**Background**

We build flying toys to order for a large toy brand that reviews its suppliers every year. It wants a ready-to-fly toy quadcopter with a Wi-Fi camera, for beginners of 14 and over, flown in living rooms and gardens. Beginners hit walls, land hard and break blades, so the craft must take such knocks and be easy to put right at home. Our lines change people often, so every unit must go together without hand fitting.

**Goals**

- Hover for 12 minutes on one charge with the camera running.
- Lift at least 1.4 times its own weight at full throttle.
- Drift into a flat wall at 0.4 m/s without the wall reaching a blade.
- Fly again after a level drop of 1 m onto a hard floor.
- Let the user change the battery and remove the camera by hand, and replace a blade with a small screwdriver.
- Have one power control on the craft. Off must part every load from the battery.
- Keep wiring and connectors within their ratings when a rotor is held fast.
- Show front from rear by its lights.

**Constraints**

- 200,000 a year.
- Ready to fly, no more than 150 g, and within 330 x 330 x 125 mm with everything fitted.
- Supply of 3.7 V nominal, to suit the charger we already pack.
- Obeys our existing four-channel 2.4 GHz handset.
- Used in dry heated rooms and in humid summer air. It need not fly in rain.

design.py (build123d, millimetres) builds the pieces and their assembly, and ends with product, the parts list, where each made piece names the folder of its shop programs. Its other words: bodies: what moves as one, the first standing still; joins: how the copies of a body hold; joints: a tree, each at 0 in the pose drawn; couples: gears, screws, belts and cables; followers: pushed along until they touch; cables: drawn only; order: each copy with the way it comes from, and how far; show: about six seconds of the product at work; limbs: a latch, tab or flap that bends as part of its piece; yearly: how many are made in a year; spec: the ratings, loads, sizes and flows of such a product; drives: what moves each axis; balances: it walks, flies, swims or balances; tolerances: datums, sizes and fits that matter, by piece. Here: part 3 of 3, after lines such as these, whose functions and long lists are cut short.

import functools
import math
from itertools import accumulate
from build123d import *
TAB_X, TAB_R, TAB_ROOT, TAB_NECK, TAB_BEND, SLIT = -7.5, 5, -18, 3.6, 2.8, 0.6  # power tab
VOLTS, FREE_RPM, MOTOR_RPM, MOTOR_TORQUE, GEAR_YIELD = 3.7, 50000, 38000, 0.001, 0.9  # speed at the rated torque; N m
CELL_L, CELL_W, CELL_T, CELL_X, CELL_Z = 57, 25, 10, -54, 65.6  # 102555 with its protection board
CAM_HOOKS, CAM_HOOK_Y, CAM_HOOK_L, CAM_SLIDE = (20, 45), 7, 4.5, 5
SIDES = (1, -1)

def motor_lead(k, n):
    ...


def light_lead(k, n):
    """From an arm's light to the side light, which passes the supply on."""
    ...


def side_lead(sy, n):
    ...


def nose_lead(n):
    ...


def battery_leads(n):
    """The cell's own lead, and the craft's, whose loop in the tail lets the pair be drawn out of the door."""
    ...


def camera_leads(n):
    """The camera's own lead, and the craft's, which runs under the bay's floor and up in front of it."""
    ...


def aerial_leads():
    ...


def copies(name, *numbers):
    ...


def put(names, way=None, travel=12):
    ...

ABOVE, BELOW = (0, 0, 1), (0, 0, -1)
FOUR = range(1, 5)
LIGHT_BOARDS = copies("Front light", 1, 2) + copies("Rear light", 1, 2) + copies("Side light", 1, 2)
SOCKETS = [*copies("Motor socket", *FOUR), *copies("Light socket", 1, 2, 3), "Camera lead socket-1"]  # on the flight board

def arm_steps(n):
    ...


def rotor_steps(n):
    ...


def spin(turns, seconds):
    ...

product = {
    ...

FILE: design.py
    # Rails
    #   cell, 3.7 V (4.2 charged, 18 A at 15 C): Battery, its 15 A protection board, Battery plug and socket (15 A), two 22 AWG leads, master MOSFET on the Flight board
    #   switched, behind that MOSFET: 4.5 A in hover, 8.5 A at full throttle, 11 A at most (charged cell, all four motors at their limit)
    #   logic, 3.0 V, 50 mA: regulator on the cell, enabled by the latch; feeds the controller, the inertial sensor and the radio
    # Loads, all on the switched rail
    #   four motors, 2 A each at full throttle: a low-side MOSFET and a 3 A freewheeling diode each, Motor socket and plug (3 A), two 26 AWG leads through the arm.
    #     A shunt and a comparator chop each gate at 2.3 A (2.6 A on a charged cell), whatever the controller asks: starting or blocked, a motor takes no more.
    #     The controller reads the shunts too: when a motor draws as only a standing one does, it cuts all four until the throttle is closed.
    #   lights, one low-side MOSFET, two 0.6 leads each: Light socket and plug to each Side light (24 mA), and on to its two arm lights (12 mA each); and to the Nose light (36 mA)
    #   camera, 0.25 A: supply, shutter and return on three 0.7 leads by Camera lead socket and plug, and Camera socket and plug; lens on its flat cable, aerial on its coaxial lead
    #   radio: a quarter-wave wire, whose open end lies against the top shell
    # The motors have no brakes or encoders. The Power switch toggles a latch on the master MOSFET's gate, with no firmware between: off parts every load from the
    # cell (10 uA remain), even past a shorted motor MOSFET. The latch is off when a cell is plugged in, and the controller clears it on a flat cell.
    "cables": [
        *(motor_lead(k, n) for k in range(4) for n in range(2)),
        *(light_lead(k, n) for k in range(4) for n in range(2)),
        *(side_lead(sy, n) for sy in SIDES for n in range(2)),
        *(nose_lead(n) for n in range(2)),
        *(cable for n in range(2) for cable in battery_leads(n)),
        *(cable for n in range(3) for cable in camera_leads(n)),
        *aerial_leads(),
    ],
    "order": [
        *(step for n in FOUR for step in arm_steps(n)),
        {"group": "board", "steps": [
            put("Flight board-1"), put(["Power switch-1", "Switch button-1"], ABOVE), put(SOCKETS, ABOVE)]},
        {"group": "camera", "steps": [
            put("Camera bottom-1"), put(["Camera board-1", "Lens module-1", "Camera aerial-1"], ABOVE),
            put("Camera top-1", ABOVE), put(copies("Camera screw", 1, 2), BELOW, 14)]},
        {"group": "battery pair", "steps": [put("Battery socket-1"), put("Battery plug-1", (0, -1, 0), 6)]},
        # the cell and its plug really go in last, through the open door
        {"group": "bay", "steps": [put("Battery bay-1"), put("Battery-1", (-1, 0, 0), CELL_L + 5)]},
        put("Lower shell-1"),
        put(["Nose light-1", "Camera socket-1"], ABOVE, 24),
        put("Light screw-1", ABOVE),
        put("Battery door-1", ABOVE, 18),
        put("@bay", ABOVE, 16),
        put(copies("Bay screw", 1, 2), ABOVE, 22),
        put(LIGHT_BOARDS, ABOVE, 24),
        put("@board", ABOVE, 6),
        put(copies("Board screw", 1, 2), ABOVE, 10),
        put("@battery pair", ABOVE, 16),  # the socket hangs on the board's own leads
        *(put(f"@arm {n}", ABOVE, 45) for n in FOUR),
        put(copies("Motor plug", 1, 2) + ["Light plug-3", "Camera lead plug-1"], (1, 0, 0), 6),
        put(copies("Motor plug", 3, 4) + copies("Light plug", 1, 2), (-1, 0, 0), 6),
        put("Top shell-1", ABOVE, 40),
        put(copies("Stub screw", *range(1, 9)) + copies("Nose screw", 1, 2), BELOW, 30),
        *(step for n in FOUR for step in rotor_steps(n)),
        put(copies("Skid", 1, 2), BELOW),
        put(copies("Skid screw", *FOUR), BELOW),
        {"put": ["@camera"], "path": [[CAM_SLIDE, 0, 0], [0, 0, -10]]},
        put("Camera plug-1", BELOW, 8),
    ],
    "show": [
        {"move": {"power tab": TAB_BEND}, "seconds": 0.4},
        {"move": {"power tab": 0}, "light": True, "seconds": 0.4},
        spin((1, 1, 1, 1), 1.2),
        spin((5, 5, 5, 5), 2),
        spin((9, 9, 11, 11), 2),
    ],
    "spec": {"grams": 117, "size": [290, 290, None], "volts": VOLTS, "run_hours": 0.2},
}
